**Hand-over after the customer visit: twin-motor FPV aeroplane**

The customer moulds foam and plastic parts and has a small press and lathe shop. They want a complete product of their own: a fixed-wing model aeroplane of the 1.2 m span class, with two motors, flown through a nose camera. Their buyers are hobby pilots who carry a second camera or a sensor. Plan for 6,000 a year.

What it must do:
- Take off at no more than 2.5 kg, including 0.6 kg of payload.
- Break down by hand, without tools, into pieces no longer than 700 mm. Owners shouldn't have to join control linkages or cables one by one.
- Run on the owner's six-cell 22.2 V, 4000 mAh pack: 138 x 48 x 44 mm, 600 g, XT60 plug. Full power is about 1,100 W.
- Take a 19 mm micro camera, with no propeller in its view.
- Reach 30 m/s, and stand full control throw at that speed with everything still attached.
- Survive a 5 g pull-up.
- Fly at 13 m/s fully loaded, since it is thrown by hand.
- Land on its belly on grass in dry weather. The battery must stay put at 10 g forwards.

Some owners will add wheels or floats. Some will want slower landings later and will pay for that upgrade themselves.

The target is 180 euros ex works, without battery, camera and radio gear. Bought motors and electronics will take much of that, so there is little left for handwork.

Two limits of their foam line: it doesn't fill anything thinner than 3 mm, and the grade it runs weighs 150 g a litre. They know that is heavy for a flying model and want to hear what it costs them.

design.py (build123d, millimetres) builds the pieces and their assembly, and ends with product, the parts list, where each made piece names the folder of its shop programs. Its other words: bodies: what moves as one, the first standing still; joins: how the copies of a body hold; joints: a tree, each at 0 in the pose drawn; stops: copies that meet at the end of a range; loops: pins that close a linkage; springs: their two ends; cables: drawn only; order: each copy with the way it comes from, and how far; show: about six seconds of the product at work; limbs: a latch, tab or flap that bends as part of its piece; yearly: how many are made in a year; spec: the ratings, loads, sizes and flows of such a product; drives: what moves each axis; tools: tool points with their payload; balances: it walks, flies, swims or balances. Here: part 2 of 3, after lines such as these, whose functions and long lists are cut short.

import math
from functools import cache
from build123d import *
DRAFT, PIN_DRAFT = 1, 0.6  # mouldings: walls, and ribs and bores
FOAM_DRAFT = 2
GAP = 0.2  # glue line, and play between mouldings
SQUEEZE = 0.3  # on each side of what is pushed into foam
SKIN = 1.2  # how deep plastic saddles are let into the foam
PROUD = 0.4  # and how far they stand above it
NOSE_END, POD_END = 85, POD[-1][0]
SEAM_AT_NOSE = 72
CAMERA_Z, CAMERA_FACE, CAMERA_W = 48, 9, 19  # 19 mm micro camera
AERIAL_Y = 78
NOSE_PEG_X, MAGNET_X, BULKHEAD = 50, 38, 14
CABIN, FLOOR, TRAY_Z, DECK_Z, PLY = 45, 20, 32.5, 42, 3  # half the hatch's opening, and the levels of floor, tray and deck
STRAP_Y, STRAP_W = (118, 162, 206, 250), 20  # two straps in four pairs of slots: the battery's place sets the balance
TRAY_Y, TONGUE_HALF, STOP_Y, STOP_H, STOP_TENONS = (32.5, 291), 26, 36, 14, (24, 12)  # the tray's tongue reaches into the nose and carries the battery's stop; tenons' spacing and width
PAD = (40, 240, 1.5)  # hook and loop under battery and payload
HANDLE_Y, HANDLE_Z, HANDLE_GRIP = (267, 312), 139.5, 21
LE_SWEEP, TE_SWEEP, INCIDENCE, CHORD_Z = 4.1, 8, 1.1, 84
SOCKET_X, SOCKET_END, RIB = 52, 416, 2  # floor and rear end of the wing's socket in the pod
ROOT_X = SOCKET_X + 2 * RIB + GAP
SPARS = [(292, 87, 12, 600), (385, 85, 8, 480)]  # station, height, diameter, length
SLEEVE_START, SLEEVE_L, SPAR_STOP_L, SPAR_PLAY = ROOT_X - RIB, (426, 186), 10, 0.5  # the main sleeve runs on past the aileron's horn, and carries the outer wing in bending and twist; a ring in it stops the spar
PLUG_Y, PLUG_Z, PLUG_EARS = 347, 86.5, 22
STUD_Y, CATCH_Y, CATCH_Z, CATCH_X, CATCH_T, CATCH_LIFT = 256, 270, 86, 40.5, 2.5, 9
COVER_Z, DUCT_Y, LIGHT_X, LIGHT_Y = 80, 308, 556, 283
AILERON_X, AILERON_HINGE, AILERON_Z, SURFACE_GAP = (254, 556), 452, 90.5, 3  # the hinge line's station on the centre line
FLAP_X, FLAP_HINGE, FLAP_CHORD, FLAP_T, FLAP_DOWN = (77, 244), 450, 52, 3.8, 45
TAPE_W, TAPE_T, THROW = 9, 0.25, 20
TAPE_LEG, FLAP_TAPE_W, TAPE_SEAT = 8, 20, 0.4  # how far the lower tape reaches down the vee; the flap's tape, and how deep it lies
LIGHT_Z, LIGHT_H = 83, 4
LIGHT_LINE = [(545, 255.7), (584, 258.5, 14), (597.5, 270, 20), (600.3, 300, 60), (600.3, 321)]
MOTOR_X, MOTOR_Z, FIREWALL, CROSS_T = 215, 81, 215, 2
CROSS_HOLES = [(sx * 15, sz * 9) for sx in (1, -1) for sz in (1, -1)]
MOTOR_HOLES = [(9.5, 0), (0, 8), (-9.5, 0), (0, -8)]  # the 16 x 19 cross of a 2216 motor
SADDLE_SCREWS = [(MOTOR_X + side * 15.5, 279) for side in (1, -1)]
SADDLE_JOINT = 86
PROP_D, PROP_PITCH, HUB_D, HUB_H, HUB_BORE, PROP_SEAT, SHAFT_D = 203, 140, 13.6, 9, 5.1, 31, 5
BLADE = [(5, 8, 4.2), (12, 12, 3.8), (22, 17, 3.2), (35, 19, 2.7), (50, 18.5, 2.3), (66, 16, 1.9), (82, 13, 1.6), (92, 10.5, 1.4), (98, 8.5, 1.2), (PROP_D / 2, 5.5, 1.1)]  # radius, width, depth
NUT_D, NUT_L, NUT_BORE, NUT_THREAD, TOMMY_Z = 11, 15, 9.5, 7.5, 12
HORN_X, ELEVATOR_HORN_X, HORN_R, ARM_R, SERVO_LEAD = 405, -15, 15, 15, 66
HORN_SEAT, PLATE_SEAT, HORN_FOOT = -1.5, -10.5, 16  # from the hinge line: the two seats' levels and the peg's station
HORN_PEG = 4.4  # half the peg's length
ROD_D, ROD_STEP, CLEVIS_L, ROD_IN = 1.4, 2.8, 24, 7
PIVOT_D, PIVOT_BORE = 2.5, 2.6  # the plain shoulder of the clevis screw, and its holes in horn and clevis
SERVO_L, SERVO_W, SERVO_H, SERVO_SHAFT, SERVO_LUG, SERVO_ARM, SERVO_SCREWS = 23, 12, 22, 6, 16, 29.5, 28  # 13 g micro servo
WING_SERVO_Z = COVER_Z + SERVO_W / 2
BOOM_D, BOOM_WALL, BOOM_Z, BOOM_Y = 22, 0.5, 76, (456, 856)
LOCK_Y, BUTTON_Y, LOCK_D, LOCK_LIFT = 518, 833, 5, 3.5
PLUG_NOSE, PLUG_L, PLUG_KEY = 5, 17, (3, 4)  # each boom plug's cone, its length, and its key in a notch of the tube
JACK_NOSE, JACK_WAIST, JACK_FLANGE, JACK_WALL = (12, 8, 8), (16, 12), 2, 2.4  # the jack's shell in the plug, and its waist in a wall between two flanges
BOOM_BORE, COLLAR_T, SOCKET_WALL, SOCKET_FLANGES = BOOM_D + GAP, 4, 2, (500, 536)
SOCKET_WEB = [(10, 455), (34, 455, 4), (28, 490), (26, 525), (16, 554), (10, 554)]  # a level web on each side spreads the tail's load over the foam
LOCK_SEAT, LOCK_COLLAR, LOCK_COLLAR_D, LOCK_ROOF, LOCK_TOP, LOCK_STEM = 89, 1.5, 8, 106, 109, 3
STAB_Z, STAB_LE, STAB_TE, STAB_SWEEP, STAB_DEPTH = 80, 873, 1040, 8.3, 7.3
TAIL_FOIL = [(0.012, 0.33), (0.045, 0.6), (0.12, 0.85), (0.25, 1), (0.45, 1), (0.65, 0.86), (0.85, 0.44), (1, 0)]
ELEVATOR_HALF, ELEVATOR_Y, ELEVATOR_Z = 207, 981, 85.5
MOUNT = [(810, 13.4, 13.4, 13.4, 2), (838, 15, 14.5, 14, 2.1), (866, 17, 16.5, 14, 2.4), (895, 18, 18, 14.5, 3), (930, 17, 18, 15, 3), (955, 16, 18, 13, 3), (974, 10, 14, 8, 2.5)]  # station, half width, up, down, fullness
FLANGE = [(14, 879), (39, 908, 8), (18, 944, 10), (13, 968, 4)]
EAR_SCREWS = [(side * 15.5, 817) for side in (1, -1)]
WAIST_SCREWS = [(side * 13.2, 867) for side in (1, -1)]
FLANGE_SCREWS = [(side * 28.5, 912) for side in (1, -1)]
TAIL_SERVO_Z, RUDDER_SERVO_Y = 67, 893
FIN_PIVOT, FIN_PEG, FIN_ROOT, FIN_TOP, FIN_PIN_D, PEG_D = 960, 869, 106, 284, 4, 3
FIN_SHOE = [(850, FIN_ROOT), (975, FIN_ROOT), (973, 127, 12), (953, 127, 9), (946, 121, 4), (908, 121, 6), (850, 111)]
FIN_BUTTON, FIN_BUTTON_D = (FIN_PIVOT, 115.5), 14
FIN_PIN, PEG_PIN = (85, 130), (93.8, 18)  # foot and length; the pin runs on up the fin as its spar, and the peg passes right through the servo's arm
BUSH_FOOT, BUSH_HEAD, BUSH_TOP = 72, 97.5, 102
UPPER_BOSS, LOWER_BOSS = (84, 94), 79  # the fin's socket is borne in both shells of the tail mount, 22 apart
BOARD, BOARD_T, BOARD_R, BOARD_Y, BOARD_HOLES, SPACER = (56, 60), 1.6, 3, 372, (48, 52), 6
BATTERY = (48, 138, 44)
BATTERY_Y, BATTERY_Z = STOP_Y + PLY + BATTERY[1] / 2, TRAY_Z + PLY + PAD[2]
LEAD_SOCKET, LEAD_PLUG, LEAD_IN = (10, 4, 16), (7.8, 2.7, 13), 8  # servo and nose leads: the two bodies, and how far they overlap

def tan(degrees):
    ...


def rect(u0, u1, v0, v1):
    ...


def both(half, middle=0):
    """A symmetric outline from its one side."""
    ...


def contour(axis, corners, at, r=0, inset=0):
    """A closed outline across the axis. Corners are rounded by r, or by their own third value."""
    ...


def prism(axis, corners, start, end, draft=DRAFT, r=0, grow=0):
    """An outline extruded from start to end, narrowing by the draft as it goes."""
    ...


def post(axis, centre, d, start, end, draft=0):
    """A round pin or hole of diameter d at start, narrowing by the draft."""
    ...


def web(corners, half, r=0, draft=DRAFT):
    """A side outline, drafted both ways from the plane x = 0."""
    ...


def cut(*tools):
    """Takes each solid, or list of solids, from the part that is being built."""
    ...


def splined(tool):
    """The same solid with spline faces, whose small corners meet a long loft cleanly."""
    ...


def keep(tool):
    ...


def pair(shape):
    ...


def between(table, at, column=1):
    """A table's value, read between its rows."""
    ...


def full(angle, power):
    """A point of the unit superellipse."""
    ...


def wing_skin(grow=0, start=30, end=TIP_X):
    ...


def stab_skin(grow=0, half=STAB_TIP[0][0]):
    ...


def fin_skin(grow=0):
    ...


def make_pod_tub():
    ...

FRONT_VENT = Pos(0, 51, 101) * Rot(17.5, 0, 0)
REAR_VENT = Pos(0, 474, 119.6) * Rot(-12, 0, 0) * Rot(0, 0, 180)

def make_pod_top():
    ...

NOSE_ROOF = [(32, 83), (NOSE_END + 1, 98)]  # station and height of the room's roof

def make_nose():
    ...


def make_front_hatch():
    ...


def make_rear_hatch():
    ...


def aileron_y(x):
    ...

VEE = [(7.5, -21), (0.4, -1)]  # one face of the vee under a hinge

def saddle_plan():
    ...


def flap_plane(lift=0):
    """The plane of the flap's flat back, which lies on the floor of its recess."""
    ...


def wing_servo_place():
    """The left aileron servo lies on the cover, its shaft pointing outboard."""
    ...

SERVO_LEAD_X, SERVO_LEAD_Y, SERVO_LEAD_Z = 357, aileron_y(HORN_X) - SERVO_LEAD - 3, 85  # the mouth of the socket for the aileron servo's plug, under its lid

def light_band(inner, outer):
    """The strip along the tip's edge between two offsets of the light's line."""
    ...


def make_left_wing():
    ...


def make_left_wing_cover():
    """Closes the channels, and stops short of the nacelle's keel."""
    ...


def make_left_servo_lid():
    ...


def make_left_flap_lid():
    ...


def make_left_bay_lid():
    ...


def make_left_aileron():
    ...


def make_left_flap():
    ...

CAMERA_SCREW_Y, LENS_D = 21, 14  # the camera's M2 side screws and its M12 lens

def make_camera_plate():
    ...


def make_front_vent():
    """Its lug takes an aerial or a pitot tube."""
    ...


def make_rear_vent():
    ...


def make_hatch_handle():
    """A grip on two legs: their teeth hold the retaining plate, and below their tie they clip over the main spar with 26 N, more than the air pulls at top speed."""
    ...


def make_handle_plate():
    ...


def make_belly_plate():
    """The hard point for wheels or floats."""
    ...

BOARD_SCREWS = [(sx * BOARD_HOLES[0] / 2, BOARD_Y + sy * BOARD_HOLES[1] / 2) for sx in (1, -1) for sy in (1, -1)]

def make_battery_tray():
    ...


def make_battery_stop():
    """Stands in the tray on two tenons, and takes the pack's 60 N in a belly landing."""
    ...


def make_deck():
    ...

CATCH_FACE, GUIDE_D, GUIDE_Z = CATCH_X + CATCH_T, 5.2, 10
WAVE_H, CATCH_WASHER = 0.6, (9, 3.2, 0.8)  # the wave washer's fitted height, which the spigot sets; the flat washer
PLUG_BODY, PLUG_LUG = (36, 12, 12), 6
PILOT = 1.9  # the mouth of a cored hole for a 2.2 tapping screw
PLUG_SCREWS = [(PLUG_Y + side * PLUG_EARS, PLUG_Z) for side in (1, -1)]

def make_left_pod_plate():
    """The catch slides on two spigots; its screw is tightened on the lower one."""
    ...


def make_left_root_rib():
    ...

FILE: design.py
@cache
def make_wing_catch():
    """About its screw. The fork slides down behind the washer on the wing's stud, and its tapered tines draw the wing home."""
    reach, half, tines, foot = STUD_Y - CATCH_Y, GUIDE_D / 2 + 3, -4.5, -CATCH_LIFT - 5.5
    with BuildPart() as catch:
        with BuildSketch(Plane.YZ):
            add(Face(contour("z", [(reach - 6, tines), (-half, tines), (-half, foot), (half, foot), (half, 19), (-half - 4, 19), (-half - 4, 15), (-half, 15), (-half, 7), (reach - 6, 7)], 0, 1.5)))
            with Locations((reach, -4)):
                SlotCenterToCenter(8, 5.2, rotation=90, mode=Mode.SUBTRACT)
            with Locations((reach, tines)):
                Rectangle(5, 5, rotation=45, mode=Mode.SUBTRACT)
            with Locations((0, (GUIDE_Z - CATCH_LIFT) / 2)):
                SlotCenterToCenter(GUIDE_Z + CATCH_LIFT - GAP, GUIDE_D + GAP, rotation=90, mode=Mode.SUBTRACT)
        extrude(amount=CATCH_T)
        for face, way in ((0, 1), (CATCH_T, -1)):
            cut(prism("y", [(face - way * 0.25, tines + 4), (face + way, tines - 1), (face - way, tines - 1)], reach - 7, -half - 2, 0))
    return catch.part


# ---------------------------------------------------------------- nacelle and propeller

NACELLE_TOP = [(FIREWALL, 15, 94), (236, 13, 94.5), (262, 8, 93)]  # station, half width, height
NACELLE_KEEL = [(FIREWALL, 15, 67.5), (246, 12.5, 66.5), (295, 8, 70.5)]
NACELLE_WALL = 2


def nacelle(rows, wall=0):
    """One half of the fairing behind the motor, or the room in it; it reaches a little past the split."""
    way = math.copysign(1, rows[0][2] - CHORD_Z)
    ends = [rows[0][0] - wall, rows[1][0], rows[2][0] - wall]
    sections = [contour("y", both([(half - wall + 0.1, CHORD_Z - way * (2 + wall)), (half - wall - 0.6, z - way * wall, 5.5 - wall)], MOTOR_X), y) for (_, half, z), y in zip(rows, ends)]
    return Solid.make_loft(sections)


def saddle_core():
    return wing_skin(-SKIN + GAP / 2, MOTOR_X - 40, MOTOR_X + 40)


def nacelle_half(rows, way):
    """A saddle on the wing's nose, the fairing, and a column for two of the cross plate's screws."""
    hole_z = MOTOR_Z + way * CROSS_HOLES[0][1]
    with BuildPart() as half:
        add(wing_skin(PROUD, MOTOR_X - 40, MOTOR_X + 40) & splined(prism("z", saddle_plan(), CHORD_Z - way, CHORD_Z + 24 * way)))
        add(nacelle(rows))
        add([prism("z", both([(17.4, FIREWALL - 2), (17.4, FIREWALL + 10, 1.5)], MOTOR_X), CHORD_Z - way, hole_z + 2.6 * way)])
        if way > 0:
            add(prism("z", both([(16, FIREWALL + 8), (21, 238)], MOTOR_X), CHORD_Z - 1, CHORD_Z + 2))  # gussets
            add(prism("x", [(FIREWALL - 1, 90), (FIREWALL - 1, 95.5), (253, 100, 1), (257, 90)], MOTOR_X - 3, MOTOR_X + 3, 0) & prism("z", rect(MOTOR_X - 1.2, MOTOR_X + 1.2, 200, 270), 90, 102))
        keep(prism("z", rect(150, 280, FIREWALL + GAP, 320), CHORD_Z, CHORD_Z + 30 * way, 0))
        cut(nacelle(rows, NACELLE_WALL), saddle_core())
        cut(*(post("y", (MOTOR_X + dx, hole_z), PILOT, FIREWALL - 1, FIREWALL + 8, PIN_DRAFT) for dx, _ in CROSS_HOLES[::2]))
    return half.part


@cache
def make_left_nacelle_top():
    with BuildPart() as top:
        add(nacelle_half(NACELLE_TOP, 1))
        add([splined(post("z", at, 4.8, 104, SADDLE_JOINT, PIN_DRAFT)) & wing_skin(-GAP, MOTOR_X - 40, MOTOR_X + 40) for at in SADDLE_SCREWS])
        cut(*(post("z", at, PILOT, SADDLE_JOINT - 1, SADDLE_JOINT + 9, PIN_DRAFT) for at in SADDLE_SCREWS))
    return top.part


def keel_slots():
    """Cooling slots under the speed controller, and the air inlet at the front."""
    slots = [splined(prism("z", rect(MOTOR_X - 2.5, MOTOR_X + 2.5, y - 7, y + 7), 64, 74, DRAFT, 2)) for y in (244, 264)]
    return [*slots, prism("z", both([(5, FIREWALL - 1), (3, FIREWALL + 11)], MOTOR_X), 64, 74)]


@cache
def make_left_nacelle_keel():
    with BuildPart() as keel:
        add(nacelle_half(NACELLE_KEEL, -1))
        add([splined(post("z", at, 7.8, 68, SADDLE_JOINT, DRAFT)) & wing_skin(-GAP, MOTOR_X - 40, MOTOR_X + 40) for at in SADDLE_SCREWS])
        cut(*keel_slots())
        for at in SADDLE_SCREWS:
            cut(splined(post("z", at, 5, 68, SADDLE_JOINT - 2, DRAFT)), post("z", at, 2.4, 80, 90))
    return keel.part


CROSS_OUTLINE = both([(9.5, -12.6), (18.6, -13.4, 3.6), (18.6, -5.6, 2), (14, -3, 2), (14, 3, 2), (18.6, 5.6, 2), (18.6, 13.4, 3.6), (9.5, 12.6)])
LEAD_HOLE, LEAD_HOLE_D, LEAD_SLIT = (-6.6, -6.3), 6.2, 2.8  # behind a window in the motor's base; the wires are laid in through the slit
CROSS_PIERCED = [((0, 0), 7), (LEAD_HOLE, LEAD_HOLE_D), *((at, 3.2) for at in MOTOR_HOLES), *((at, 2.4) for at in CROSS_HOLES)]


@cache
def make_cross_plate():
    with BuildPart() as plate:
        with BuildSketch():
            add(Face(contour("z", CROSS_OUTLINE, 0)))
            for at, d in CROSS_PIERCED:
                with Locations(at):
                    Circle(d / 2, mode=Mode.SUBTRACT)
            with Locations(LEAD_HOLE):
                Rectangle(LEAD_SLIT, 10, align=(Align.CENTER, Align.MAX), mode=Mode.SUBTRACT)
        extrude(amount=CROSS_T)
    return plate.part


def blade_slope(radius):
    """The chord's rise for its width: a true helix, flattened into the hub."""
    return min(PROP_PITCH / (2 * math.pi * radius), 0.35 + radius / 60)


def blade_section(radius, width, depth):
    at = lambda s, up: Vector(radius, (s - 0.5) * width, HUB_H / 2 - (s - 0.5) * width * blade_slope(radius) + up)
    side = lambda share: [at(s, share * (t * (depth - 0.8) + 0.8 * min(1, 2 * s ** 0.4) * 0.5 / abs(share))) for s, t in TAIL_FOIL]
    points = side(0.7)[::-1] + [at(0, 0)] + side(-0.3)
    steps = [-s ** 0.6 for s, _ in TAIL_FOIL[::-1]] + [0] + [s ** 0.6 for s, _ in TAIL_FOIL]
    return Wire([Edge.make_spline(points, parameters=steps), Edge.make_line(points[-1], points[0])])


@cache
def blade():
    return Solid.make_loft([blade_section(*row) for row in BLADE])


def hub_core():
    return post("z", (0, 0), HUB_BORE - 0.1, 0, HUB_H - 2, PIN_DRAFT)


@cache
def propeller_blank():
    with BuildPart() as propeller:
        with BuildSketch(Plane.XZ):
            Polygon((0, 0), (HUB_D / 2 - 0.1, 0), (HUB_D / 2, HUB_H / 2), (HUB_D / 2 - 0.1, HUB_H), (0, HUB_H), align=None)
        revolve(axis=Axis.Z)
        add([blade(), blade().rotate(Axis.Z, 180)])
        cut(hub_core())
    return propeller.part


@cache
def make_left_propeller():
    """8 x 5.5 in; z points forward."""
    with BuildPart() as propeller:
        add(propeller_blank())
        cut(post("z", (0, 0), HUB_BORE, -1, HUB_H + 1))
    return propeller.part


NUT_CONE = [(NUT_D / 2, 5), (4.3, 10), (1.2, NUT_L)]


@cache
def spinner_nut():
    with BuildPart() as nut:
        with BuildSketch(Plane.XZ):
            with BuildLine():
                Polyline(NUT_CONE[2], (0, NUT_L), (0, 0), (NUT_D / 2, 0), NUT_CONE[0])
                ThreePointArc(*NUT_CONE)
            make_face()
        revolve(axis=Axis.Z)
        cut(post("z", (0, 0), SHAFT_D, 0, NUT_THREAD), post("z", (0, 0), 4.2, 0, NUT_BORE), post("y", (0, TOMMY_Z), 2, -6, 6))
    return nut.part


def make_left_spinner_nut():
    """M5 left-hand: the left motor turns clockwise from the front, so its propeller's drag tightens the nut."""
    return spinner_nut()


def make_right_spinner_nut():
    """M5 right-hand, on the motor that turns the other way."""
    return spinner_nut()


# ---------------------------------------------------------------- linkages

@cache
def make_horn():
    """About the hinge line; its eye stands square above it."""
    with BuildPart() as horn:
        add(web(rect(HORN_FOOT - 9, HORN_FOOT + 9, HORN_SEAT, HORN_SEAT + 1.6), 5.5))
        add(prism("x", rect(HORN_FOOT - HORN_PEG, HORN_FOOT + HORN_PEG, PLATE_SEAT, HORN_SEAT + 0.5), -1.95, 1.95, 0))
        with BuildSketch(Plane.YZ):
            Polygon((HORN_FOOT - 6, -0.5), (HORN_FOOT + 4, -0.5), (2.2, HORN_R + 1.8), (-1.2, HORN_R - 4), align=None)
            with Locations((0, HORN_R), (0.5, HORN_R - 4.5)):
                Circle(2.8)
                Circle(PIVOT_BORE / 2, mode=Mode.SUBTRACT)
        extrude(amount=1, both=True)
        cut(post("z", (0, HORN_FOOT), 1.6, PLATE_SEAT, PLATE_SEAT + 6))
    return horn.part


@cache
def make_backing_plate():
    with BuildPart() as plate:
        with BuildSketch():
            RectangleRounded(11, 12, 1)
            Circle(1.1, mode=Mode.SUBTRACT)
        extrude(amount=1.5)
    return plate.part


CLEVIS_W, CLEVIS_H, CLEVIS_SLOT, CLEVIS_BOSS = 5.6, 4.8, 2.2, 5.2  # the boss takes two diameters of the screw's thread


@cache
def clevis_blank():
    with BuildPart() as clevis:
        add(prism("z", both([(1.9, -CLEVIS_L, 0.8), (CLEVIS_W / 2, -10, 10), (CLEVIS_W / 2, 3.4, 1)]), -CLEVIS_H / 2, CLEVIS_H / 2, 0))
        add(post("x", (0, 0), CLEVIS_H - 0.2, -CLEVIS_SLOT, -CLEVIS_BOSS))
        cut(prism("z", both([(CLEVIS_SLOT / 2, -11, 1), (CLEVIS_SLOT / 2, 5)]), -3, 3, 0))
    return clevis.part


@cache
def make_clevis():
    """About its screw, whose shoulder is tightened on the boss and leaves the horn free; the rod enters from -y."""
    with BuildPart() as clevis:
        add(clevis_blank())
        cut(post("x", (0, 0), PIVOT_BORE, 0, 4), post("x", (0, 0), 2, 0, -CLEVIS_BOSS - 1))
        cut(post("y", (0, 0), 1.6, -CLEVIS_L, -CLEVIS_L + ROD_IN + 1.5), post("y", (0, 0), 1.25, -CLEVIS_L, -CLEVIS_L + ROD_IN + 3))
    return clevis.part


LINK = math.hypot(SERVO_LEAD, AILERON_Z + HORN_R - WING_SERVO_Z - ARM_R)  # from the Z bend to the clevis screw
ROD_L, ROD_TAIL = LINK - CLEVIS_L + ROD_IN, 4.5


@cache
def make_pushrod():
    """About its Z bend; the far end is threaded M1.6."""
    with BuildPart() as rod:
        with BuildLine() as way:
            FilletPolyline((-ROD_STEP, -ROD_TAIL), (-ROD_STEP, 0), (ROD_STEP, 0), (ROD_STEP, ROD_L), radius=ROD_D)
        with BuildSketch(Plane((-ROD_STEP, -ROD_TAIL, 0), z_dir=(0, 1, 0))):
            Circle(ROD_D / 2)
        sweep(path=way.wire())
        add(post("y", (ROD_STEP, 0), 1.6, ROD_L - ROD_IN - 1, ROD_L))
    return rod.part


ARM_T, ARM_SEAT = 2, 28.5
SPLINE_D, SPLINE_ROOT, SPLINE_TEETH = 4.8, 4.3, 20  # the micro servo's 20-tooth output spline
ARM_SLOT = (RUDDER_SERVO_Y - FIN_PEG, 37.5)
ARM_OUTLINE = both([(4.3, -ARM_SLOT[1] - 4.5, 3.8), (5.4, 5.5, 4.5)])


def spline(play=0):
    turns = [math.pi * k / SPLINE_TEETH for k in range(2 * SPLINE_TEETH)]
    return [(r * math.cos(turn), r * math.sin(turn)) for turn, r in zip(turns, SPLINE_TEETH * [(SPLINE_D + play) / 2, (SPLINE_ROOT + play) / 2])]


@cache
def make_rudder_arm():
    with BuildPart() as arm:
        with BuildSketch():
            add(Face(contour("z", ARM_OUTLINE, 0)))
            Polygon(*spline(0.02), align=None, mode=Mode.SUBTRACT)
            with Locations((0, 0.5 - sum(ARM_SLOT) / 2)):
                SlotCenterToCenter(ARM_SLOT[1] - ARM_SLOT[0] + 1, PEG_D + 0.1, rotation=90, mode=Mode.SUBTRACT)
        extrude(amount=ARM_T)
    return arm.part


# ---------------------------------------------------------------- boom and its lock

BOOM_L, BOOM_INSIDE = BOOM_Y[1] - BOOM_Y[0] - 2 * PLUG_NOSE, BOOM_D - 2 * BOOM_WALL


def jack_window(y0, y1):
    """Holds a jack's waist against turning."""
    x, z = (size / 2 + 0.03 for size in JACK_WAIST)
    return prism("y", rect(-x, x, BOOM_Z - z, BOOM_Z + z), y0, y1, 0, 1)


@cache
def make_left_boom_socket():
    """Half of the sleeve that holds the boom, its connector and its lock pin; only the collar shows."""
    axis, outside, front, lock = (0, BOOM_Z), BOOM_BORE + 2 * SOCKET_WALL, BOOM_Y[0] - JACK_FLANGE, (0, LOCK_Y)
    slab = lambda y0, y1: prism("x", rect(y0, y1, 50, LOCK_TOP), -1, 25, PIN_DRAFT)
    barrel = lambda d, y0, y1: post("y", axis, d, y0 - 1, y1 + 1) & slab(y0, y1)
    with BuildPart() as socket:
        add(barrel(outside, front - JACK_WALL - 0.3, POD_END + 1))
        add(prism("z", SOCKET_WEB, BOOM_Z - 2, BOOM_Z + 2, 0) & prism("x", rect(440, 570, BOOM_Z - 1.1, BOOM_Z + 1.1), 9, 40, PIN_DRAFT))
        add([barrel(36, y - 1, y + 1) for y in SOCKET_FLANGES])
        add(prism("y", both([(15, BOOM_Z - 17.5, 9), (21, BOOM_Z + 16.5, 13)]), POD_END, POD_END + COLLAR_T + 1, 25) & slab(POD_END + GAP, POD_END + GAP + COLLAR_T))
        add(post("z", lock, 11.6, BOOM_Z, LOCK_TOP + 1) & slab(LOCK_Y - 8, LOCK_Y + 8))
        cut(barrel(BOOM_BORE, front - 0.15, POD_END + 9), jack_window(front - 8, front + 1))
        cut(Solid.make_cone(BOOM_BORE / 2, BOOM_BORE / 2 + 0.8, 0.8, Plane((0, POD_END + GAP + COLLAR_T - 0.8, BOOM_Z), z_dir=(0, 1, 0))))
        cut(post("z", lock, LOCK_D + 0.2, BOOM_Z, LOCK_SEAT), post("z", lock, LOCK_COLLAR_D + 0.4, LOCK_SEAT, LOCK_SEAT + LOCK_COLLAR + LOCK_LIFT))
        cut(post("z", lock, 6, LOCK_SEAT, LOCK_ROOF), post("z", lock, LOCK_STEM + 0.2, LOCK_SEAT, LOCK_TOP + 1))
        split(bisect_by=Plane.YZ)
    return socket.part


LOCK_NOSE, LOCK_L = 4.5, 26  # below and above the seat
KNOB_IN = 5.8


@cache
def make_lock_pin():
    with BuildPart() as pin:
        with BuildSketch(Plane.XZ):
            r, collar, stem = LOCK_D / 2, LOCK_COLLAR_D / 2, LOCK_STEM / 2
            Polygon((0, -LOCK_NOSE), (r - 0.5, -LOCK_NOSE), (r, 0.5 - LOCK_NOSE), (r, 0), (collar, 0), (collar, LOCK_COLLAR), (stem, LOCK_COLLAR), (stem, LOCK_L - 0.3), (stem - 0.3, LOCK_L), (0, LOCK_L), align=None)
        revolve(axis=Axis.Z)
    return pin.part


SPRING_D, SPRING_WIRE, SPRING_FREE, SPRING_COILS = 5, 0.5, 21, 12
SPRING_FITTED = LOCK_ROOF - LOCK_SEAT - LOCK_COLLAR


def make_lock_spring():
    return tube(SPRING_D, SPRING_D - 2 * SPRING_WIRE, SPRING_FITTED)


@cache
def make_lock_knob():
    with BuildPart() as knob:
        add(prism("z", rect(-3.8, 3.8, -4.5, 4.5), 0, 8, DRAFT, 1.2))
        cut(prism("x", [(-1.2, 8.1), (0, 7.2), (1.2, 8.1)], -5, 5, 0), post("z", (0, 0), LOCK_STEM + 0.15, 0, KNOB_IN, PIN_DRAFT))
    return knob.part


# ---------------------------------------------------------------- tail mount and fin root

MOUNT_WALL = 1.8
WHEEL_SEAT, WHEEL_SEAT_DEEP = rect(-4, 4, 908, 936), 0.7  # a recess under the keel, for a tail wheel
TAIL_LEAD_X, TAIL_LEAD_Y, TAIL_LEAD_Z = 11.5, 893, 74  # the mouths of the two sockets for the servos' plugs
ELEVATOR_SERVO_Y = ELEVATOR_Y - math.sqrt(LINK ** 2 + ROD_STEP ** 2 - (ELEVATOR_Z + HORN_R - TAIL_SERVO_Z - SERVO_ARM) ** 2)
SERVO_HOLES = [(SERVO_L - SERVO_SCREWS) / 2 - SERVO_SHAFT + k * SERVO_SCREWS for k in (0, 1)]
TAIL_SERVO_SCREWS = [(0, RUDDER_SERVO_Y - dy) for dy in SERVO_HOLES] + [(0, ELEVATOR_SERVO_Y + dy) for dy in SERVO_HOLES]
MOUNT_SEATS = [(EAR_SCREWS, BOOM_Z - 3, BOOM_Z), (WAIST_SCREWS, BOOM_Z - 3, BOOM_Z), (FLANGE_SCREWS, BOOM_Z, BOOM_Z + 2)]  # screws, head, joint


@cache
def mount_skin(way, wall=0):
    """The upper (1) or lower (-1) half of the tail mount's body, or the room in it; it reaches a little past the split."""
    sections = []
    for k, (y, half, up, down, power) in enumerate(MOUNT):
        y += wall * ((k == 0) - (k == len(MOUNT) - 1))
        high, ring = up if way > 0 else down, [full(a, power) for a in range(-20, 201, 20)]
        points = [Vector((half - wall) * c, y, BOOM_Z + way * (high - wall) * s) for c, s in ring]
        sections.append(Wire([Edge.make_spline(points, parameters=list(range(len(points)))), Edge.make_line(points[-1], points[0])]))
    return Solid.make_loft(sections)


def mount_side(way):
    """All on one side of the shells' joint, which runs along the boom's axis and then into the tailplane."""
    far, rear = BOOM_Z + 60 * way, STAB_Z if way > 0 else BOOM_Z - 0.5
    return prism("x", [(770, far), (770, BOOM_Z), (STAB_LE - 1, BOOM_Z), (STAB_LE + 1, rear), (1010, rear), (1010, far)], -70, 70, 0)


def mount_half(way):
    """One shell: the sleeve for the boom, ribs for boom and connector, and a flange that squeezes the tailplane once the shells are screwed together."""
    ribs = [prism("z", rect(-20, 20, BOOM_Y[1] + y0, BOOM_Y[1] + y1), BOOM_Z + 20 * way, BOOM_Z - way, PIN_DRAFT) for y0, y1 in ((-42, -39.5), (-9, -6.5), (JACK_FLANGE, JACK_FLANGE + JACK_WALL + 0.2))]
    if way > 0:
        ribs.append(post("z", (0, BUTTON_Y), 15, BOOM_Z + 20, BOOM_Z, DRAFT))  # brings the button's hole down to the boom
    with BuildPart() as shell:
        add([mount_skin(way), stab_skin(1.6, 45) & splined(prism("z", both(FLANGE), STAB_Z, STAB_Z + 14 * way))])
        cut(mount_skin(way, MOUNT_WALL).cut(*ribs))
        keep(mount_side(way))
        cut(stab_skin(-SQUEEZE, 50))
    return shell.part


def mount_bores():
    return [post("y", (0, BOOM_Z), BOOM_BORE, 800, BOOM_Y[1] + 1), jack_window(BOOM_Y[1], BOOM_Y[1] + 6)]


def servo_opening():
    return prism("z", rect(-7, 7, 870, 938.5), STAB_Z + 2, 100, -DRAFT, 2)


@cache
def make_tail_mount_top():
    with BuildPart() as top:
        add(mount_half(1))
        add([post("z", at, 6.2, BOOM_Z, BOOM_Z + 8, DRAFT) for at in EAR_SCREWS])
        add([post("z", at, 5.2, BOOM_Z + 18, BOOM_Z, DRAFT) & mount_skin(1, 0.8) for at in WAIST_SCREWS])
        add([post("z", at, 5, STAB_Z + 8.6, BOOM_Z + 2, DRAFT) for at in FLANGE_SCREWS])
        low, high = UPPER_BOSS
        add(post("z", (0, FIN_PIVOT), 11.2, high + 0.5, low, PIN_DRAFT))
        cut(*mount_bores(), splined(servo_opening()), post("z", (0, BUTTON_Y), LOCK_D + 0.2, BOOM_Z, 99))
        cut(splined(Solid.make_cone(LOCK_D / 2 - 0.2, 8.5, 2.6, Plane((0, BUTTON_Y, BOOM_Z + 12.2)))))  # a dish for the finger that frees the tail
        cut(post("z", (0, FIN_PIVOT), BUSH_D + 0.26, high + 0.5, low - 1, PIN_DRAFT), post("z", (0, FIN_PIVOT), 12, high, 99))
        cut(*(post("z", at, PILOT, joint - 1, joint + 6.8, PIN_DRAFT) for screws, _, joint in MOUNT_SEATS for at in screws))
    return top.part

@cache
def make_tail_mount_keel():
    with BuildPart() as keel:
        add(mount_half(-1))
        add([post("z", at, 6.2, BOOM_Z, BOOM_Z - 3, DRAFT) for at in EAR_SCREWS])
        add([post("z", at, 7.6, BOOM_Z - 14, BOOM_Z, DRAFT) & mount_skin(-1, 0.8) for at in WAIST_SCREWS])
        add([post("z", at, 7.6, STAB_Z - 8.6, BOOM_Z + 2, DRAFT) for at in FLANGE_SCREWS])
        lugs, (first, second, third, last) = TAIL_SERVO_Z + SERVO_LUG, sorted(y for _, y in TAIL_SERVO_SCREWS)
        for y0, y1 in ((first, first), (second, third), (last, last)):
            add(prism("z", rect(-2.2, 2.2, y0 - 2.2, y1 + 2.2), BOOM_Z - between(MOUNT, y0, 3) + 0.9, lugs, PIN_DRAFT, 2))
        seat = rect(TAIL_LEAD_X - 1, TAIL_LEAD_X + 1, TAIL_LEAD_Y - 14, TAIL_LEAD_Y - 2)
        add(pair(prism("z", seat, 62, TAIL_LEAD_Z - LEAD_SOCKET[0] / 2, PIN_DRAFT) & mount_skin(-1, 0.8)))
        add(splined(prism("z", WHEEL_SEAT, 61, TAIL_SERVO_Z - 2.6, FOAM_DRAFT, 3, 2.5)) & mount_skin(-1, 0.8))
        add(post("z", (0, FIN_PIVOT), 10.6, 62, LOWER_BOSS, PIN_DRAFT) & mount_skin(-1, 0.8))
        cut(post("z", (0, FIN_PIVOT), BUSH_D + 0.2, LOWER_BOSS + 0.5, BUSH_FOOT, PIN_DRAFT), post("z", (0, FIN_PIVOT), BUSH_D - 1.4, BUSH_FOOT + 1, 66.6, DRAFT))
        cut(splined(prism("z", WHEEL_SEAT, 60, 65, FOAM_DRAFT, 3)) - mount_skin(-1, WHEEL_SEAT_DEEP))
        cut(*mount_bores(), *(post("z", at, 1.7, lugs + 1, lugs - 7, PIN_DRAFT) for at in TAIL_SERVO_SCREWS))
        cut([post("z", at, 4.5, head, 58, -DRAFT) + post("z", at, 2.4, 70, 80) for screws, head, _ in MOUNT_SEATS for at in screws])
    return keel.part


BUSH_D, BUSH_RIM, BUSH_BORE = 7, 10, 4.03


@cache
def make_fin_socket():
    """About its foot, which stands on a step in the keel; the fin's hooks catch under its head."""
    head, top = BUSH_HEAD - BUSH_FOOT, BUSH_TOP - BUSH_FOOT
    r, rim, bore = BUSH_D / 2, BUSH_RIM / 2, BUSH_BORE / 2
    with BuildPart() as socket:
        with BuildSketch(Plane.XZ):
            Polygon((bore, 0), (r - 0.4, 0), (r, 0.4), (r, head), (rim, head), (rim, top - 1.2), (rim - 1.2, top), (bore, top), align=None)
        revolve(axis=Axis.Z)
    return socket.part


PEG_BOSS, PIN_BOSS = 100.5, 118.5  # the foot of one boss, the top of the other
CATCH_IN, BUTTON_T = 7.7, 2.4  # the button's inner face and thickness
CATCH_AXIS, CATCH_BAR, CATCH_SPAN, CATCH_SEAT = (4.5, -1.8), 2.4, 14.5, 2.5  # round torsion bars with square ends: x and z of their axis, their diameter, reach and seated length
HOOK_TIP, HOOK_RAMP = BUSH_RIM / 2 - 1, 25


def fin_room(grow):
    return fin_skin(grow) & prism("x", rect(840, 990, FIN_ROOT + 1.8, 150), -2, 20, PIN_DRAFT)


@cache
def make_left_fin_root():
    """Half of the shoe under the fin, with half of the bosses for pivot pin and steering peg, and two notched lugs for the catch's bars."""
    with BuildPart() as shoe:
        add(fin_skin(PROUD) & splined(prism("x", FIN_SHOE, -1, 14, PIN_DRAFT)))
        cut(fin_room(-SKIN + GAP / 2))
        for y, d, foot, top in ((FIN_PIVOT, 8, BUSH_TOP + 0.1, PIN_BOSS), (FIN_PEG, 6.4, PEG_BOSS, FIN_ROOT + 2)):
            add(post("z", (0, y), d, foot - 1, top + 1) & prism("x", rect(y - d, y + d, foot, top), 0, d, PIN_DRAFT))
        step = prism("x", rect(FIN_PIVOT - 4.3, FIN_PIVOT + 4.3, 90, 130), 14, 0, PIN_DRAFT) & prism("x", rect(940, 980, FIN_ROOT + 0.5, FIN_ROOT + 3.6), 0, 14, PIN_DRAFT)
        toe = prism("x", rect(855, FIN_PEG + 3.5, FIN_ROOT + 0.5, sum(PEG_PIN) + 1.7), 14, 0, PIN_DRAFT) & prism("x", FIN_SHOE, -1, 15, 0, grow=-0.3)
        add([fin_skin(-0.4) & splined(pad) for pad in (step, toe)])
        cut(post("z", (0, FIN_PIVOT), FIN_PIN_D + 0.04, 90, PIN_BOSS + 2), post("z", (0, FIN_PEG), PEG_D + 0.04, 90, sum(PEG_PIN)))
        cut(splined(post("x", FIN_BUTTON, FIN_BUTTON_D + 1.2, 6, 14)), prism("x", rect(FIN_PIVOT - 2.4, FIN_PIVOT + 2.4, 100, 112), 14, 5.8, PIN_DRAFT))
        inner, level = CATCH_AXIS[0] - CATCH_BAR / 2, FIN_ROOT + CATCH_AXIS[1]
        cut(prism("x", rect(FIN_PIVOT - 5, FIN_PIVOT + 5, 100, FIN_ROOT), inner - 0.4, 8, 0))
        for way in (1, -1):
            ends = sorted((FIN_PIVOT + way * CATCH_SPAN, FIN_PIVOT + way * (CATCH_SPAN - CATCH_SEAT)))
            notch = prism("x", rect(940, 980, level - CATCH_BAR / 2, level + CATCH_BAR / 2), inner, 8, -PIN_DRAFT)
            add(prism("x", rect(*ends, level - 2.7, FIN_ROOT + 0.5), 0, inner + CATCH_BAR + 0.4, PIN_DRAFT) - notch)
        split(bisect_by=Plane.YZ)
    return shoe.part


CATCH_PARTING, CATCH_FOOT = CATCH_AXIS[0] + CATCH_BAR / 2, UPPER_BOSS[1] + 0.5 - FIN_ROOT


@cache
def make_fin_catch():
    """About the fin's pivot at its root. The bars' axis lies inboard of the rim of the socket's head, so a pull draws the hook in.
    4 to 8 N on the button, as the nylon is moist or dry, twist the bars 8.5 degrees and swing it clear."""
    (x, z), half, out, back = CATCH_AXIS, CATCH_BAR / 2, CATCH_IN + BUTTON_T, CATCH_PARTING + 2
    head = BUSH_HEAD - FIN_ROOT - 0.15
    ramp = [(HOOK_TIP, head - 0.6), (HOOK_TIP + (head - 0.6 - CATCH_FOOT) * tan(HOOK_RAMP), CATCH_FOOT)]
    hook = [(CATCH_IN, 4), (CATCH_IN, z + half + 0.2), (x - half, z + half), (x - half, z - half), (x + half, z - half), (x + half, head), (HOOK_TIP, head), *ramp, (back, CATCH_FOOT + 0.1), (back, -5), (out, -2), (out, 4)]
    with BuildPart() as catch:
        add(post("x", (0, FIN_BUTTON[1] - FIN_ROOT), FIN_BUTTON_D, CATCH_IN, out))
        add(prism("y", hook, -3, 3, 0) & web(rect(-2, 2, -12, 8), 6).moved(Pos(CATCH_PARTING, 0, 0)))
        add(post("y", (x, z), CATCH_BAR - 0.02, 1 - CATCH_SPAN, CATCH_SPAN - 1))
        add([prism("y", rect(x - half, x + half, z - half, z + half), way * CATCH_SPAN, way * (CATCH_SPAN - CATCH_SEAT), 0) for way in (1, -1)])
    return catch.part


def mirrored(piece):
    with BuildPart() as other:
        add(piece)
        mirror(about=Plane.YZ, mode=Mode.REPLACE)
    return other.part


def make_right_wing():
    return mirrored(make_left_wing())


def make_right_wing_cover():
    return mirrored(make_left_wing_cover())


def make_right_aileron():
    return mirrored(make_left_aileron())


def make_right_flap():
    return mirrored(make_left_flap())


def make_right_pod_plate():
    return mirrored(make_left_pod_plate())


def make_right_root_rib():
    return mirrored(make_left_root_rib())


def make_right_nacelle_top():
    return mirrored(make_left_nacelle_top())


def make_right_nacelle_keel():
    return mirrored(make_left_nacelle_keel())


def make_right_propeller():
    return mirrored(make_left_propeller())


def make_right_servo_lid():
    return mirrored(make_left_servo_lid())


def make_right_flap_lid():
    return mirrored(make_left_flap_lid())


def make_right_bay_lid():
    return mirrored(make_left_bay_lid())


def make_right_boom_socket():
    return mirrored(make_left_boom_socket())


def make_right_fin_root():
    return mirrored(make_left_fin_root())


def make_hub_board():
    """5 V supply and signal hub."""
    with BuildPart() as board:
        with BuildSketch():
            RectangleRounded(*BOARD, BOARD_R)
            with GridLocations(*BOARD_HOLES, 2, 2):
                Circle(1.6, mode=Mode.SUBTRACT)
        extrude(amount=BOARD_T)
    return board.part


# ---------------------------------------------------------------- bought parts, to their outside sizes

UP = (Align.CENTER, Align.CENTER, Align.MIN)


def tube(outside, bore, length):
    with BuildPart() as part:
        with BuildSketch():
            Circle(outside / 2)
            if bore:
                Circle(bore / 2, mode=Mode.SUBTRACT)
        extrude(amount=length)
    return part.part


def spar_tube(outside, bore, length):
    """Both ends are chamfered, inside and out."""
    with BuildPart() as part:
        add(tube(outside, bore, length))
        chamfer(part.edges().filter_by(GeomType.CIRCLE), 0.3)
    return part.part


def boom():
    """Along y from its front end: a notch at each end for the plug's key, and a hole for each lock."""
    width, depth = PLUG_KEY
    with BuildPart() as part:
        with BuildSketch(Plane.XZ):
            Circle(BOOM_D / 2)
            Circle(BOOM_INSIDE / 2, mode=Mode.SUBTRACT)
        extrude(amount=-BOOM_L)
        cut(*(post("z", (0, y - BOOM_Y[0] - PLUG_NOSE), LOCK_D + 0.1, 0, BOOM_D) for y in (LOCK_Y, BUTTON_Y)))
        cut(*(prism("x", rect(y - depth, y + depth, -width / 2, width / 2), 0, BOOM_D, 0) for y in (0, BOOM_L)))
    return part.part


TAPES = {"aileron": 296, "flap": 162, "elevator": 408}


def double_tape(length):
    """One strip on top and one folded into the vee, stuck together in the gap: whichever way the surface is pushed, one of them presses on."""
    lip, foot = VEE[1], (between([p[::-1] for p in VEE], -TAPE_LEG), -TAPE_LEG)
    half = [(0, lip[1] + 0.3), (foot[0] - TAPE_T, foot[1] - 0.1), foot, lip, (lip[0], 0), (TAPE_W / 2, 0), (TAPE_W / 2, TAPE_T)]
    with BuildPart() as part:
        add(prism("x", both(half), -length / 2, length / 2, 0))
    return part.part


def block(width, length, height, r=1):
    with BuildPart() as part:
        with BuildSketch():
            RectangleRounded(width, length, r)
        extrude(amount=height)
    return part.part


def screw(d, length, head, high, pointed=False):
    tip, taper = (0.2, 0.8 * d) if pointed else (0.38 * d, 0.12 * d)
    with BuildPart() as part:
        with BuildSketch(Plane.XZ):
            Polygon((0, -length), (tip, -length), (d / 2, taper - length), (d / 2, 0), (head / 2, 0), (head / 2, high / 2), (head / 3, high), (0, high), align=None)
        revolve(axis=Axis.Z)
    return part.part


PIVOT_L = (CLEVIS_W + CLEVIS_SLOT) / 2 + 0.1


def shoulder_screw():
    with BuildPart() as part:
        add([screw(2, 8, 4, 1.6), post("z", (0, 0), PIVOT_D, 0, -PIVOT_L)])
    return part.part


def tapping(d, length):
    return screw(d, length, 1.9 * d, 0.83 * d, True)


def wave_washer():
    """Three waves, drawn flat to their squeezed height."""
    return tube(9, GUIDE_D + GAP, WAVE_H)


def dowel(d, length):
    with BuildPart() as pin:
        Cylinder(d / 2, length, align=UP)
        chamfer(pin.edges().filter_by(GeomType.CIRCLE), d / 10)
    return pin.part


def nut_m3():
    with BuildPart() as nut:
        with BuildSketch():
            RegularPolygon(2.75, 6, major_radius=False)
            Circle(1.5, mode=Mode.SUBTRACT)
        extrude(amount=2.4)
    return nut.part


def standoff():
    with BuildPart() as part:
        with BuildSketch():
            RegularPolygon(2.5, 6, major_radius=False)
        extrude(amount=SPACER)
        add(post("z", (0, 0), 3, 0, -6))
        cut(post("z", (0, 0), 3, SPACER, SPACER - 5))
    return part.part


def lead_bush():
    """Keeps the motor's wires off the cross plate's edge."""
    with BuildPart() as part:
        add([post("z", (0, 0), LEAD_HOLE_D - 0.1, -CROSS_T, -0.1), post("z", (0, 0), 7.4, -CROSS_T, -CROSS_T - 0.6)])
        cut(post("z", (0, 0), 5.2, -5, 1))
    return part.part


def tip_light():
    """A flexible strip as it lies round the left tip, about its middle height."""
    with BuildPart() as part:
        add((light_band(-1.9, 0) & prism("z", rect(LIGHT_LINE[0][0] + 2.7, 620, 240, 317.8), LIGHT_Z - LIGHT_H / 2, LIGHT_Z + LIGHT_H / 2, 0)).moved(Pos(0, 0, -LIGHT_Z)))
    return part.part


SHAFT_END = PROP_SEAT + HUB_H + 7


def motor_stator():
    """Base with four windows, bearing tube and twelve wound teeth of a 2216 outrunner; z points forward from the mounting face."""
    with BuildPart() as stator:
        Cylinder(13.5, 4.5, align=UP)
        Cylinder(6, 22, align=UP)
        with BuildSketch(Plane.XY.offset(6)):
            with PolarLocations(8, 12):
                Rectangle(5.6, 2.6)
        extrude(amount=16)
        cut(post("z", (0, 0), SHAFT_D + 0.06, 0, 23), *(post("z", at, 3, 0, 4.5) for at in MOTOR_HOLES))
        cut(*(post("z", (sx * LEAD_HOLE[0], sy * LEAD_HOLE[1]), 5.8, 0, 4.5) for sx in (1, -1) for sy in (1, -1)))
    return stator.part


def motor_rotor():
    """Bell with its magnets and six spokes, propeller seat and M5 shaft."""
    with BuildPart() as rotor:
        with BuildSketch(Plane.XZ):
            r = SHAFT_D / 2
            Polygon((0, 1), (r, 1), (r, 22.1), (6.5, 22.1), (6.5, 23.2), (11.5, 23.2), (11.5, 5), (14, 5), (14, 23.5), (12, 25.5), (6, 27), (6, PROP_SEAT), (r, PROP_SEAT), (r, SHAFT_END), (0, SHAFT_END), align=None)
        revolve(axis=Axis.Z)
        with BuildSketch(Plane.XY.offset(23)):
            with PolarLocations(9.3, 6):
                Trapezoid(8.4, 4, 60, rotation=90)
        extrude(amount=4, mode=Mode.SUBTRACT)
    return rotor.part


def servo_case():
    """z runs up the output shaft from the case's foot."""
    middle = SERVO_L / 2 - SERVO_SHAFT
    with BuildPart() as case:
        with Locations((0, middle)):
            Box(SERVO_W, SERVO_L, SERVO_H, align=UP)
        with Locations((0, middle, SERVO_LUG)):
            Box(SERVO_W - 0.4, SERVO_SCREWS + 4, 2, align=UP)
        add([post("z", (0, 0), SERVO_W - 0.5, SERVO_H, SERVO_H + 3.5), post("z", (0, 6.5), 5, SERVO_H, SERVO_H + 3.5)])
        cut(post("z", (0, 0), 4.86, 15, 30), *(post("z", (0, y), 2.1, SERVO_LUG, SERVO_LUG + 2) for y in SERVO_HOLES))
    return case.part


ARM_PITCH = 3.5


def servo_arm():
    """The output shaft with the arm that is sold on it, pointing along x."""
    with BuildPart() as arm:
        add([post("z", (0, 0), 4.8, 15.05, SERVO_ARM), post("z", (0, 0), 7, SERVO_H + 3.6, SERVO_ARM), post("z", (0, 0), 3.6, SERVO_ARM, SERVO_ARM + 1.6)])
        with BuildSketch(Plane.XY.offset(SERVO_ARM)):
            Circle(3.5)
            with Locations(((ARM_R + ARM_PITCH) / 2, 0)):
                SlotCenterToCenter(ARM_R + ARM_PITCH, 4.6)
            with Locations([(ARM_R - ARM_PITCH * k, 0) for k in range(-1, 3)]):
                Circle(ROD_D / 2 + 0.06, mode=Mode.SUBTRACT)
        extrude(amount=0.8, both=True)
    return arm.part


def servo_shaft():
    with BuildPart() as shaft:
        add([post("z", (0, 0), SPLINE_D, 15.05, ARM_SEAT), post("z", (0, 0), 6.5, SERVO_H + 3.6, ARM_SEAT)])
        with BuildSketch(Plane.XY.offset(ARM_SEAT)):
            Polygon(*spline(), align=None)
        extrude(amount=ARM_T - 0.2)
        cut(post("z", (0, 0), 2.5, ARM_SEAT - 4.5, ARM_SEAT + ARM_T))
    return shaft.part


WING_PINS = [(-13, 0, 3), (-7.5, 0, 3), *((4 + 2.54 * k, v, 1) for k in range(4) for v in (1.27, -1.27))]
BOOM_PINS = [(2.54 * k, v, 1) for k in (-1, 0, 1) for v in (1.27, -1.27)]


def contacts(pins, male, face=0, play=0.04):
    """Pins that stand out from the face, or the holes that take them."""
    if male:
        add([post("z", (u, v), d, face, face - 5) for u, v, d in pins])
    else:
        cut(*(post("z", (-u, v), d + play, face, face + 6) for u, v, d in pins))


def wing_connector(male):
    with BuildPart() as part:
        add(block(*PLUG_BODY, 2))
        with BuildSketch(Plane.XY.offset(PLUG_LUG)):
            SlotCenterToCenter(2 * PLUG_EARS, 7)
            with GridLocations(2 * PLUG_EARS, 1, 2, 1):
                Circle(1.2, mode=Mode.SUBTRACT)
        extrude(amount=2)
        contacts(WING_PINS, male)
    return part.part


def jack_shell(play):
    """Two corners are cut off, so that it enters one way round."""
    x, y = (size / 2 + play for size in JACK_NOSE[:2])
    return [(-x, -y, 1.5), (x - 2, -y), (x, 2 - y), (x, y - 2), (x - 2, y), (-x, y, 1.5)]


def boom_plug():
    """Its cone lifts the lock pin and leads the boom in. The jack's shell clocks the boom 3 mm before the pins meet, and carries its torque."""
    outer, inner, deep = BOOM_D / 2 - 0.05, BOOM_INSIDE / 2 - 0.05, JACK_NOSE[2]
    with BuildPart() as part:
        with BuildSketch(Plane.XZ):
            Polygon((0, 0), (7.8, 0), (outer, PLUG_NOSE), (inner, PLUG_NOSE), (inner, PLUG_L - 0.5), (inner - 0.5, PLUG_L), (0, PLUG_L), align=None)
        revolve(axis=Axis.Z)
        add(prism("z", rect(inner - 1, outer - 0.1, 0.02 - PLUG_KEY[0] / 2, PLUG_KEY[0] / 2 - 0.02), PLUG_NOSE, PLUG_NOSE + PLUG_KEY[1] - 0.1, 0))
        cut(prism("z", jack_shell(0.02), 0, deep, 0), prism("z", jack_shell(0.6), 0, 0.7, 45))
        contacts(BOOM_PINS, True, deep)
    return part.part


JACK_L = 2 * JACK_FLANGE + JACK_WALL + 0.1


def boom_jack():
    """Its sprung contacts float, and take no load."""
    tip, (x, y) = 0.2 - JACK_NOSE[2], (size / 2 for size in JACK_WAIST)
    with BuildPart() as part:
        add([prism("z", jack_shell(0), 0, tip + 0.6, 0), prism("z", jack_shell(0), tip + 0.6, tip, 45), prism("z", rect(-x, x, -y, y), 0, JACK_L, 0, 1.1)])
        add([post("z", (0, 0), 21, z, z + JACK_FLANGE - 0.1) for z in (0, JACK_L - JACK_FLANGE + 0.1)])
        contacts(BOOM_PINS, False, tip, 0.2)
    return part.part


def lead_outline(width, height):
    return [(-width / 2, -height / 2), (width / 2, -height / 2), (width / 2, height / 2 - 0.8), (width / 2 - 0.8, height / 2), (-width / 2, height / 2)]


def lead_socket():
    """The keyed shroud of a servo or nose lead; z runs out of its mouth."""
    with BuildPart() as part:
        add(block(*LEAD_SOCKET, 0.5).moved(Pos(0, 0, -LEAD_SOCKET[2])))
        cut(prism("z", lead_outline(*LEAD_PLUG[:2]), 0, -LEAD_IN, 0, grow=-0.02))
    return part.part


def lead_plug():
    with BuildPart() as part:
        add(prism("z", lead_outline(*LEAD_PLUG[:2]), -LEAD_IN, LEAD_PLUG[2] - LEAD_IN, 0))
    return part.part


ESC, MOTOR_PLUG = (14, 28, 5), (12, 4.6, 8)
PHASE_PINS = [(3.5 * k, 0, 2) for k in (-1, 0, 1)]


def speed_controller():
    """z runs aft from the face with the motor's socket."""
    with BuildPart() as part:
        add(block(ESC[0], ESC[2], ESC[1]))
        contacts(PHASE_PINS, False, play=-0.04)
    return part.part


def motor_plug():
    with BuildPart() as part:
        add(block(*MOTOR_PLUG))
        contacts(PHASE_PINS, True)
    return part.part


VIDEO = (26, 26, 7)
VIDEO_Y, VIDEO_TILT = 72, math.degrees(math.atan2(NOSE_ROOF[1][1] - NOSE_ROOF[0][1], NOSE_ROOF[1][0] - NOSE_ROOF[0][0]))
VIDEO_PLACE = Pos(0, VIDEO_Y, between(NOSE_ROOF, VIDEO_Y)) * Rot(VIDEO_TILT, 0, 0)


def video_transmitter():
    """About the middle of its top, which lies on the nose's roof behind the vent. Its aerial stands in the hole there."""
    with BuildPart() as part:
        add(block(*VIDEO, 2).moved(Pos(0, 0, -VIDEO[2])))
        add(post("z", (0, AERIAL_Y), 3.8, 93, 108.5).moved(VIDEO_PLACE.inverse()))
    return part.part


RECEIVER = (36, 20, 10)


def receiver():
    """Its two whisker aerials stand square to each other, in the foam pod that lets the signal through."""
    with BuildPart() as part:
        add(block(*RECEIVER, 2))
        add([post("x", (-5, 5), 1.6, -34.8, 28.8), post("z", (28, -5), 1.5, 4, 45), post("y", (-34, 5), 1.5, -4, -45)])
    return part.part


def spring_button():
    """A vee of spring strip inside the boom, whose stud stands through boom and tail mount; pressed flush, its round end cams free."""
    r = BOOM_INSIDE / 2 - 0.3
    with BuildPart() as button:
        add(prism("x", [(4, r), (-4, r), (-34, 0), (0, -r), (0, 0.42 - r), (-32.6, 0), (-4, r - 0.4), (4, r - 0.4)], -2.4, 2.4, 0))
        add(post("z", (0, 0), LOCK_D, r - 0.2, 16.5))
        fillet(button.edges().sort_by(Axis.Z)[-1], 2.3)
    return button.part


def camera():
    """y runs aft from the lens."""
    with BuildPart() as part:
        add([post("y", (0, 0), LENS_D, CAMERA_FACE - 1.8, 15), prism("y", rect(-CAMERA_W / 2, CAMERA_W / 2, -CAMERA_W / 2, CAMERA_W / 2), 14, 30, 0, 2)])
        cut(*pair(post("x", (CAMERA_SCREW_Y, 0), 2, CAMERA_W / 2, CAMERA_W / 2 - 4)))
    return part.part


def strap():
    """A loop round battery, pad and tray."""
    height = BATTERY[2] + PAD[2] + PLY
    with BuildPart() as loop:
        with BuildSketch(Plane.XZ):
            with Locations((0, height / 2)):
                RectangleRounded(BATTERY[0] + 2.4, height + 2.4, 1.4)
                RectangleRounded(BATTERY[0], height, 0.2, mode=Mode.SUBTRACT)
        extrude(amount=STRAP_W / 2, both=True)
    return loop.part


def xt60(male):
    """y runs from the mating face into the body."""
    with BuildPart() as part:
        add(prism("y", [(-8, 0), (8, 0), (8, 5.5), (5.5, 8), (-5.5, 8), (-8, 5.5)], 0, 14, 0))
        for x in (3.6, -3.6):
            if male:
                add(post("y", (x, 4), 3.55, 0, -7))
            else:
                cut(post("y", (x, 4), 3.5, 0, 8))
    return part.part


# ---------------------------------------------------------------- where things sit

SIDES = {"Left": 1, "Right": -1}
X, Y, Z = Vector(1, 0, 0), Vector(0, 1, 0), Vector(0, 0, 1)
BOARD_Z = DECK_Z + PLY + SPACER
XT60_Y, RECEIVER_Y, ESC_FRONT, ESC_Z = 310, 418, 241, COVER_Z - 2.2
NOSE_LEAD = Vector(31.5, 130, TRAY_Z + PLY + LEAD_SOCKET[0] / 2)  # the nose's plug points forward, and pulls out if the nose is knocked off
SOCKET_BACK, PLUG_BACK = SOCKET_X + RIB - PLUG_BODY[2], ROOT_X - RIB + PLUG_BODY[2]
PLUS_Y, MINUS_Y, SIGNAL_Y = (PLUG_Y + WING_PINS[k][0] for k in (0, 1, 4))


def facing(at, z_dir, x_dir=None):
    return Location(Plane(at, x_dir=x_dir, z_dir=z_dir))


def sided(side, point):
    x, y, z = point
    return Vector(side * x, y, z)


def motor_place(side):
    return Pos(side * MOTOR_X, FIREWALL + GAP - CROSS_T, MOTOR_Z) * Rot(90, 0, 0)


def servo_place(side):
    return facing(sided(side, wing_servo_place().position), side * X, -side * Z)


ELEVATOR_SERVO = Pos(0, ELEVATOR_SERVO_Y, TAIL_SERVO_Z)
RUDDER_SERVO = Pos(0, RUDDER_SERVO_Y, TAIL_SERVO_Z) * Rot(0, 0, 180)
SERVO_LEADS = [facing((side * SERVO_LEAD_X, SERVO_LEAD_Y, SERVO_LEAD_Z), side * X, Y) for side in SIDES.values()] + [facing((side * TAIL_LEAD_X, TAIL_LEAD_Y, TAIL_LEAD_Z), Y, Z) for side in (-1, 1)]
HINGES = [Vector(side * HORN_X, aileron_y(HORN_X), AILERON_Z) for side in SIDES.values()] + [Vector(ELEVATOR_HORN_X, ELEVATOR_Y, ELEVATOR_Z)]
EYES = [at + HORN_R * Z for at in HINGES]
ARM_HOLES = [sided(side, wing_servo_place().position + SERVO_ARM * X + ARM_R * Z) for side in SIDES.values()] + [ELEVATOR_SERVO.position + SERVO_ARM * Z - ARM_R * X]
AILERON_RISE = math.degrees(math.atan2(EYES[0].Z - ARM_HOLES[0].Z, SERVO_LEAD))
ELEVATOR_RISE = math.degrees(math.atan2(EYES[2].Z - ARM_HOLES[2].Z, ELEVATOR_Y - ELEVATOR_SERVO_Y) - math.atan2(ROD_STEP, LINK))
RISES = [Rot(rise, 0, 0) for rise in (AILERON_RISE, AILERON_RISE, ELEVATOR_RISE)]
ROD_ROLLS = [Rot(0, roll, 0) for roll in (0, 180, -90)]


def aileron_axis(side):
    return Vector(1, -side * tan(TE_SWEEP), 0).normalized()


def flap_hinge(side):
    """The middle of a flap's hinge line, the line's direction, and the normal of the tape's seat."""
    plane, x = flap_plane(TAPE_SEAT - FLAP_T), sum(FLAP_X) / 2
    at = plane.origin + plane.x_dir * ((x - FLAP_X[0]) / plane.x_dir.X)
    return sided(side, at), sided(side, plane.x_dir) * side, sided(side, plane.z_dir)


if __name__ == "__main__":
    sides = SIDES.values()
    short_screw, long_screw, stud_screw, catch_screw, tiny_screw = tapping(2.2, 6.5), tapping(2.2, 8), tapping(2.5, 8), tapping(2.9, 9.5), tapping(2, 6)
    washer_m3, magnet, case, arm = tube(7, 3.2, 0.5), tube(6, 0, 3), servo_case(), servo_arm()
    stator, rotor, wing_plug, wing_socket = motor_stator(), motor_rotor(), wing_connector(True), wing_connector(False)
    tube_plug, jack, battery_strap, board_nut = boom_plug(), boom_jack(), strap(), nut_m3()
    main_spar, rear_spar = (spar_tube(d, d - 2, length) for _, _, d, length in SPARS)
    main_sleeve, rear_sleeve = (spar_tube(d + 2, d + GAP, length) for (_, _, d, _), length in zip(SPARS, SLEEVE_L))
    spar_stop = spar_tube(SPARS[0][2], SPARS[0][2] - 2, SPAR_STOP_L)
    motor_screw, board_screw, clevis_screw, camera_screw = screw(3, 6, 5.7, 1.65), screw(3, 6, 5.6, 2.4), shoulder_screw(), screw(2, 5, 4, 1.6)
    esc, light, prop_washer, pillar, bush = speed_controller(), tip_light(), tube(10, 5.3, 1), standoff(), lead_bush()
    phase_plug, socket, plug, catch_washer = motor_plug(), lead_socket(), lead_plug(), tube(*CATCH_WASHER)
    aileron_tape, flap_tape, middle = double_tape(TAPES["aileron"]), block(TAPES["flap"], FLAP_TAPE_W, TAPE_T), sum(AILERON_X) / 2
    assembly = Compound(children=[
        Pos() * make_pod_tub(),  # Pod tub-1
        Pos() * make_pod_top(),  # Pod top-1
        Pos() * make_nose(),  # Nose-1
        Pos() * make_front_hatch(),  # Front hatch-1
        Pos() * make_rear_hatch(),  # Rear hatch-1
        Pos() * make_hatch_handle(),  # Hatch handle-1
        Pos(0, SPARS[0][0], HANDLE_Z - HANDLE_GRIP) * make_handle_plate(),  # Handle plate-1
        FRONT_VENT * make_front_vent(),  # Front vent-1
        REAR_VENT * make_rear_vent(),  # Rear vent-1
        Pos() * make_camera_plate(),  # Camera plate-1
        Pos(0, 0, CAMERA_Z) * camera(),  # Camera-1
        *[facing((s * (CAMERA_W / 2 + 2.1), CAMERA_SCREW_Y, CAMERA_Z), s * X) * camera_screw for s in sides],  # Camera screw
        VIDEO_PLACE * video_transmitter(),  # Video transmitter-1
        facing(NOSE_LEAD, -Y, Z) * socket,  # Nose socket-1
        facing(NOSE_LEAD, -Y, Z) * plug,  # Nose plug-1
        *[facing((s * MAGNET_X, NOSE_END, SEAM_AT_NOSE), way * Y) * magnet for way in (1, -1) for s in sides],  # Magnet
        Pos() * make_belly_plate(),  # Belly plate-1
        Pos(0, 0, TRAY_Z) * make_battery_tray(),  # Battery tray-1
        Pos(0, STOP_Y + PLY, TRAY_Z) * Rot(90, 0, 0) * make_battery_stop(),  # Battery stop-1
        Pos(0, STOP_Y + PLY + 1 + PAD[1] / 2, TRAY_Z + PLY) * block(*PAD),  # Battery pad-1
        Pos(0, BATTERY_Y, BATTERY_Z) * block(*BATTERY, 3),  # Battery-1
        *[Pos(0, y, TRAY_Z) * battery_strap for y in STRAP_Y[:2]],  # Battery strap
        Pos(0, 0, DECK_Z) * make_deck(),  # Deck-1
        Pos(0, XT60_Y, DECK_Z + PLY) * Rot(0, 0, 180) * xt60(False),  # Battery plug-1
        Pos(0, XT60_Y, DECK_Z + PLY) * xt60(True),  # Battery socket-1
        Pos(0, BOARD_Y, BOARD_Z) * make_hub_board(),  # Hub board-1
        *[Pos(*at, DECK_Z + PLY) * pillar for at in BOARD_SCREWS],  # Board standoff
        *[Pos(*at, BOARD_Z + BOARD_T) * board_screw for at in BOARD_SCREWS],  # Board screw
        *[Pos(*at, DECK_Z - 2.4) * board_nut for at in BOARD_SCREWS],  # Board nut
        Pos(0, RECEIVER_Y, DECK_Z + PLY) * receiver(),  # Receiver-1
        Pos() * make_left_pod_plate(),  # Left pod plate-1
        Pos() * make_right_pod_plate(),  # Right pod plate-1
        *[facing((s * (SOCKET_X + RIB), PLUG_Y, PLUG_Z), -s * X, -Y) * wing_socket for s in sides],  # Wing socket
        *[facing((s * (SOCKET_X + RIB - PLUG_LUG - 2), *at), -s * X) * short_screw for s in sides for at in PLUG_SCREWS],  # Socket screw
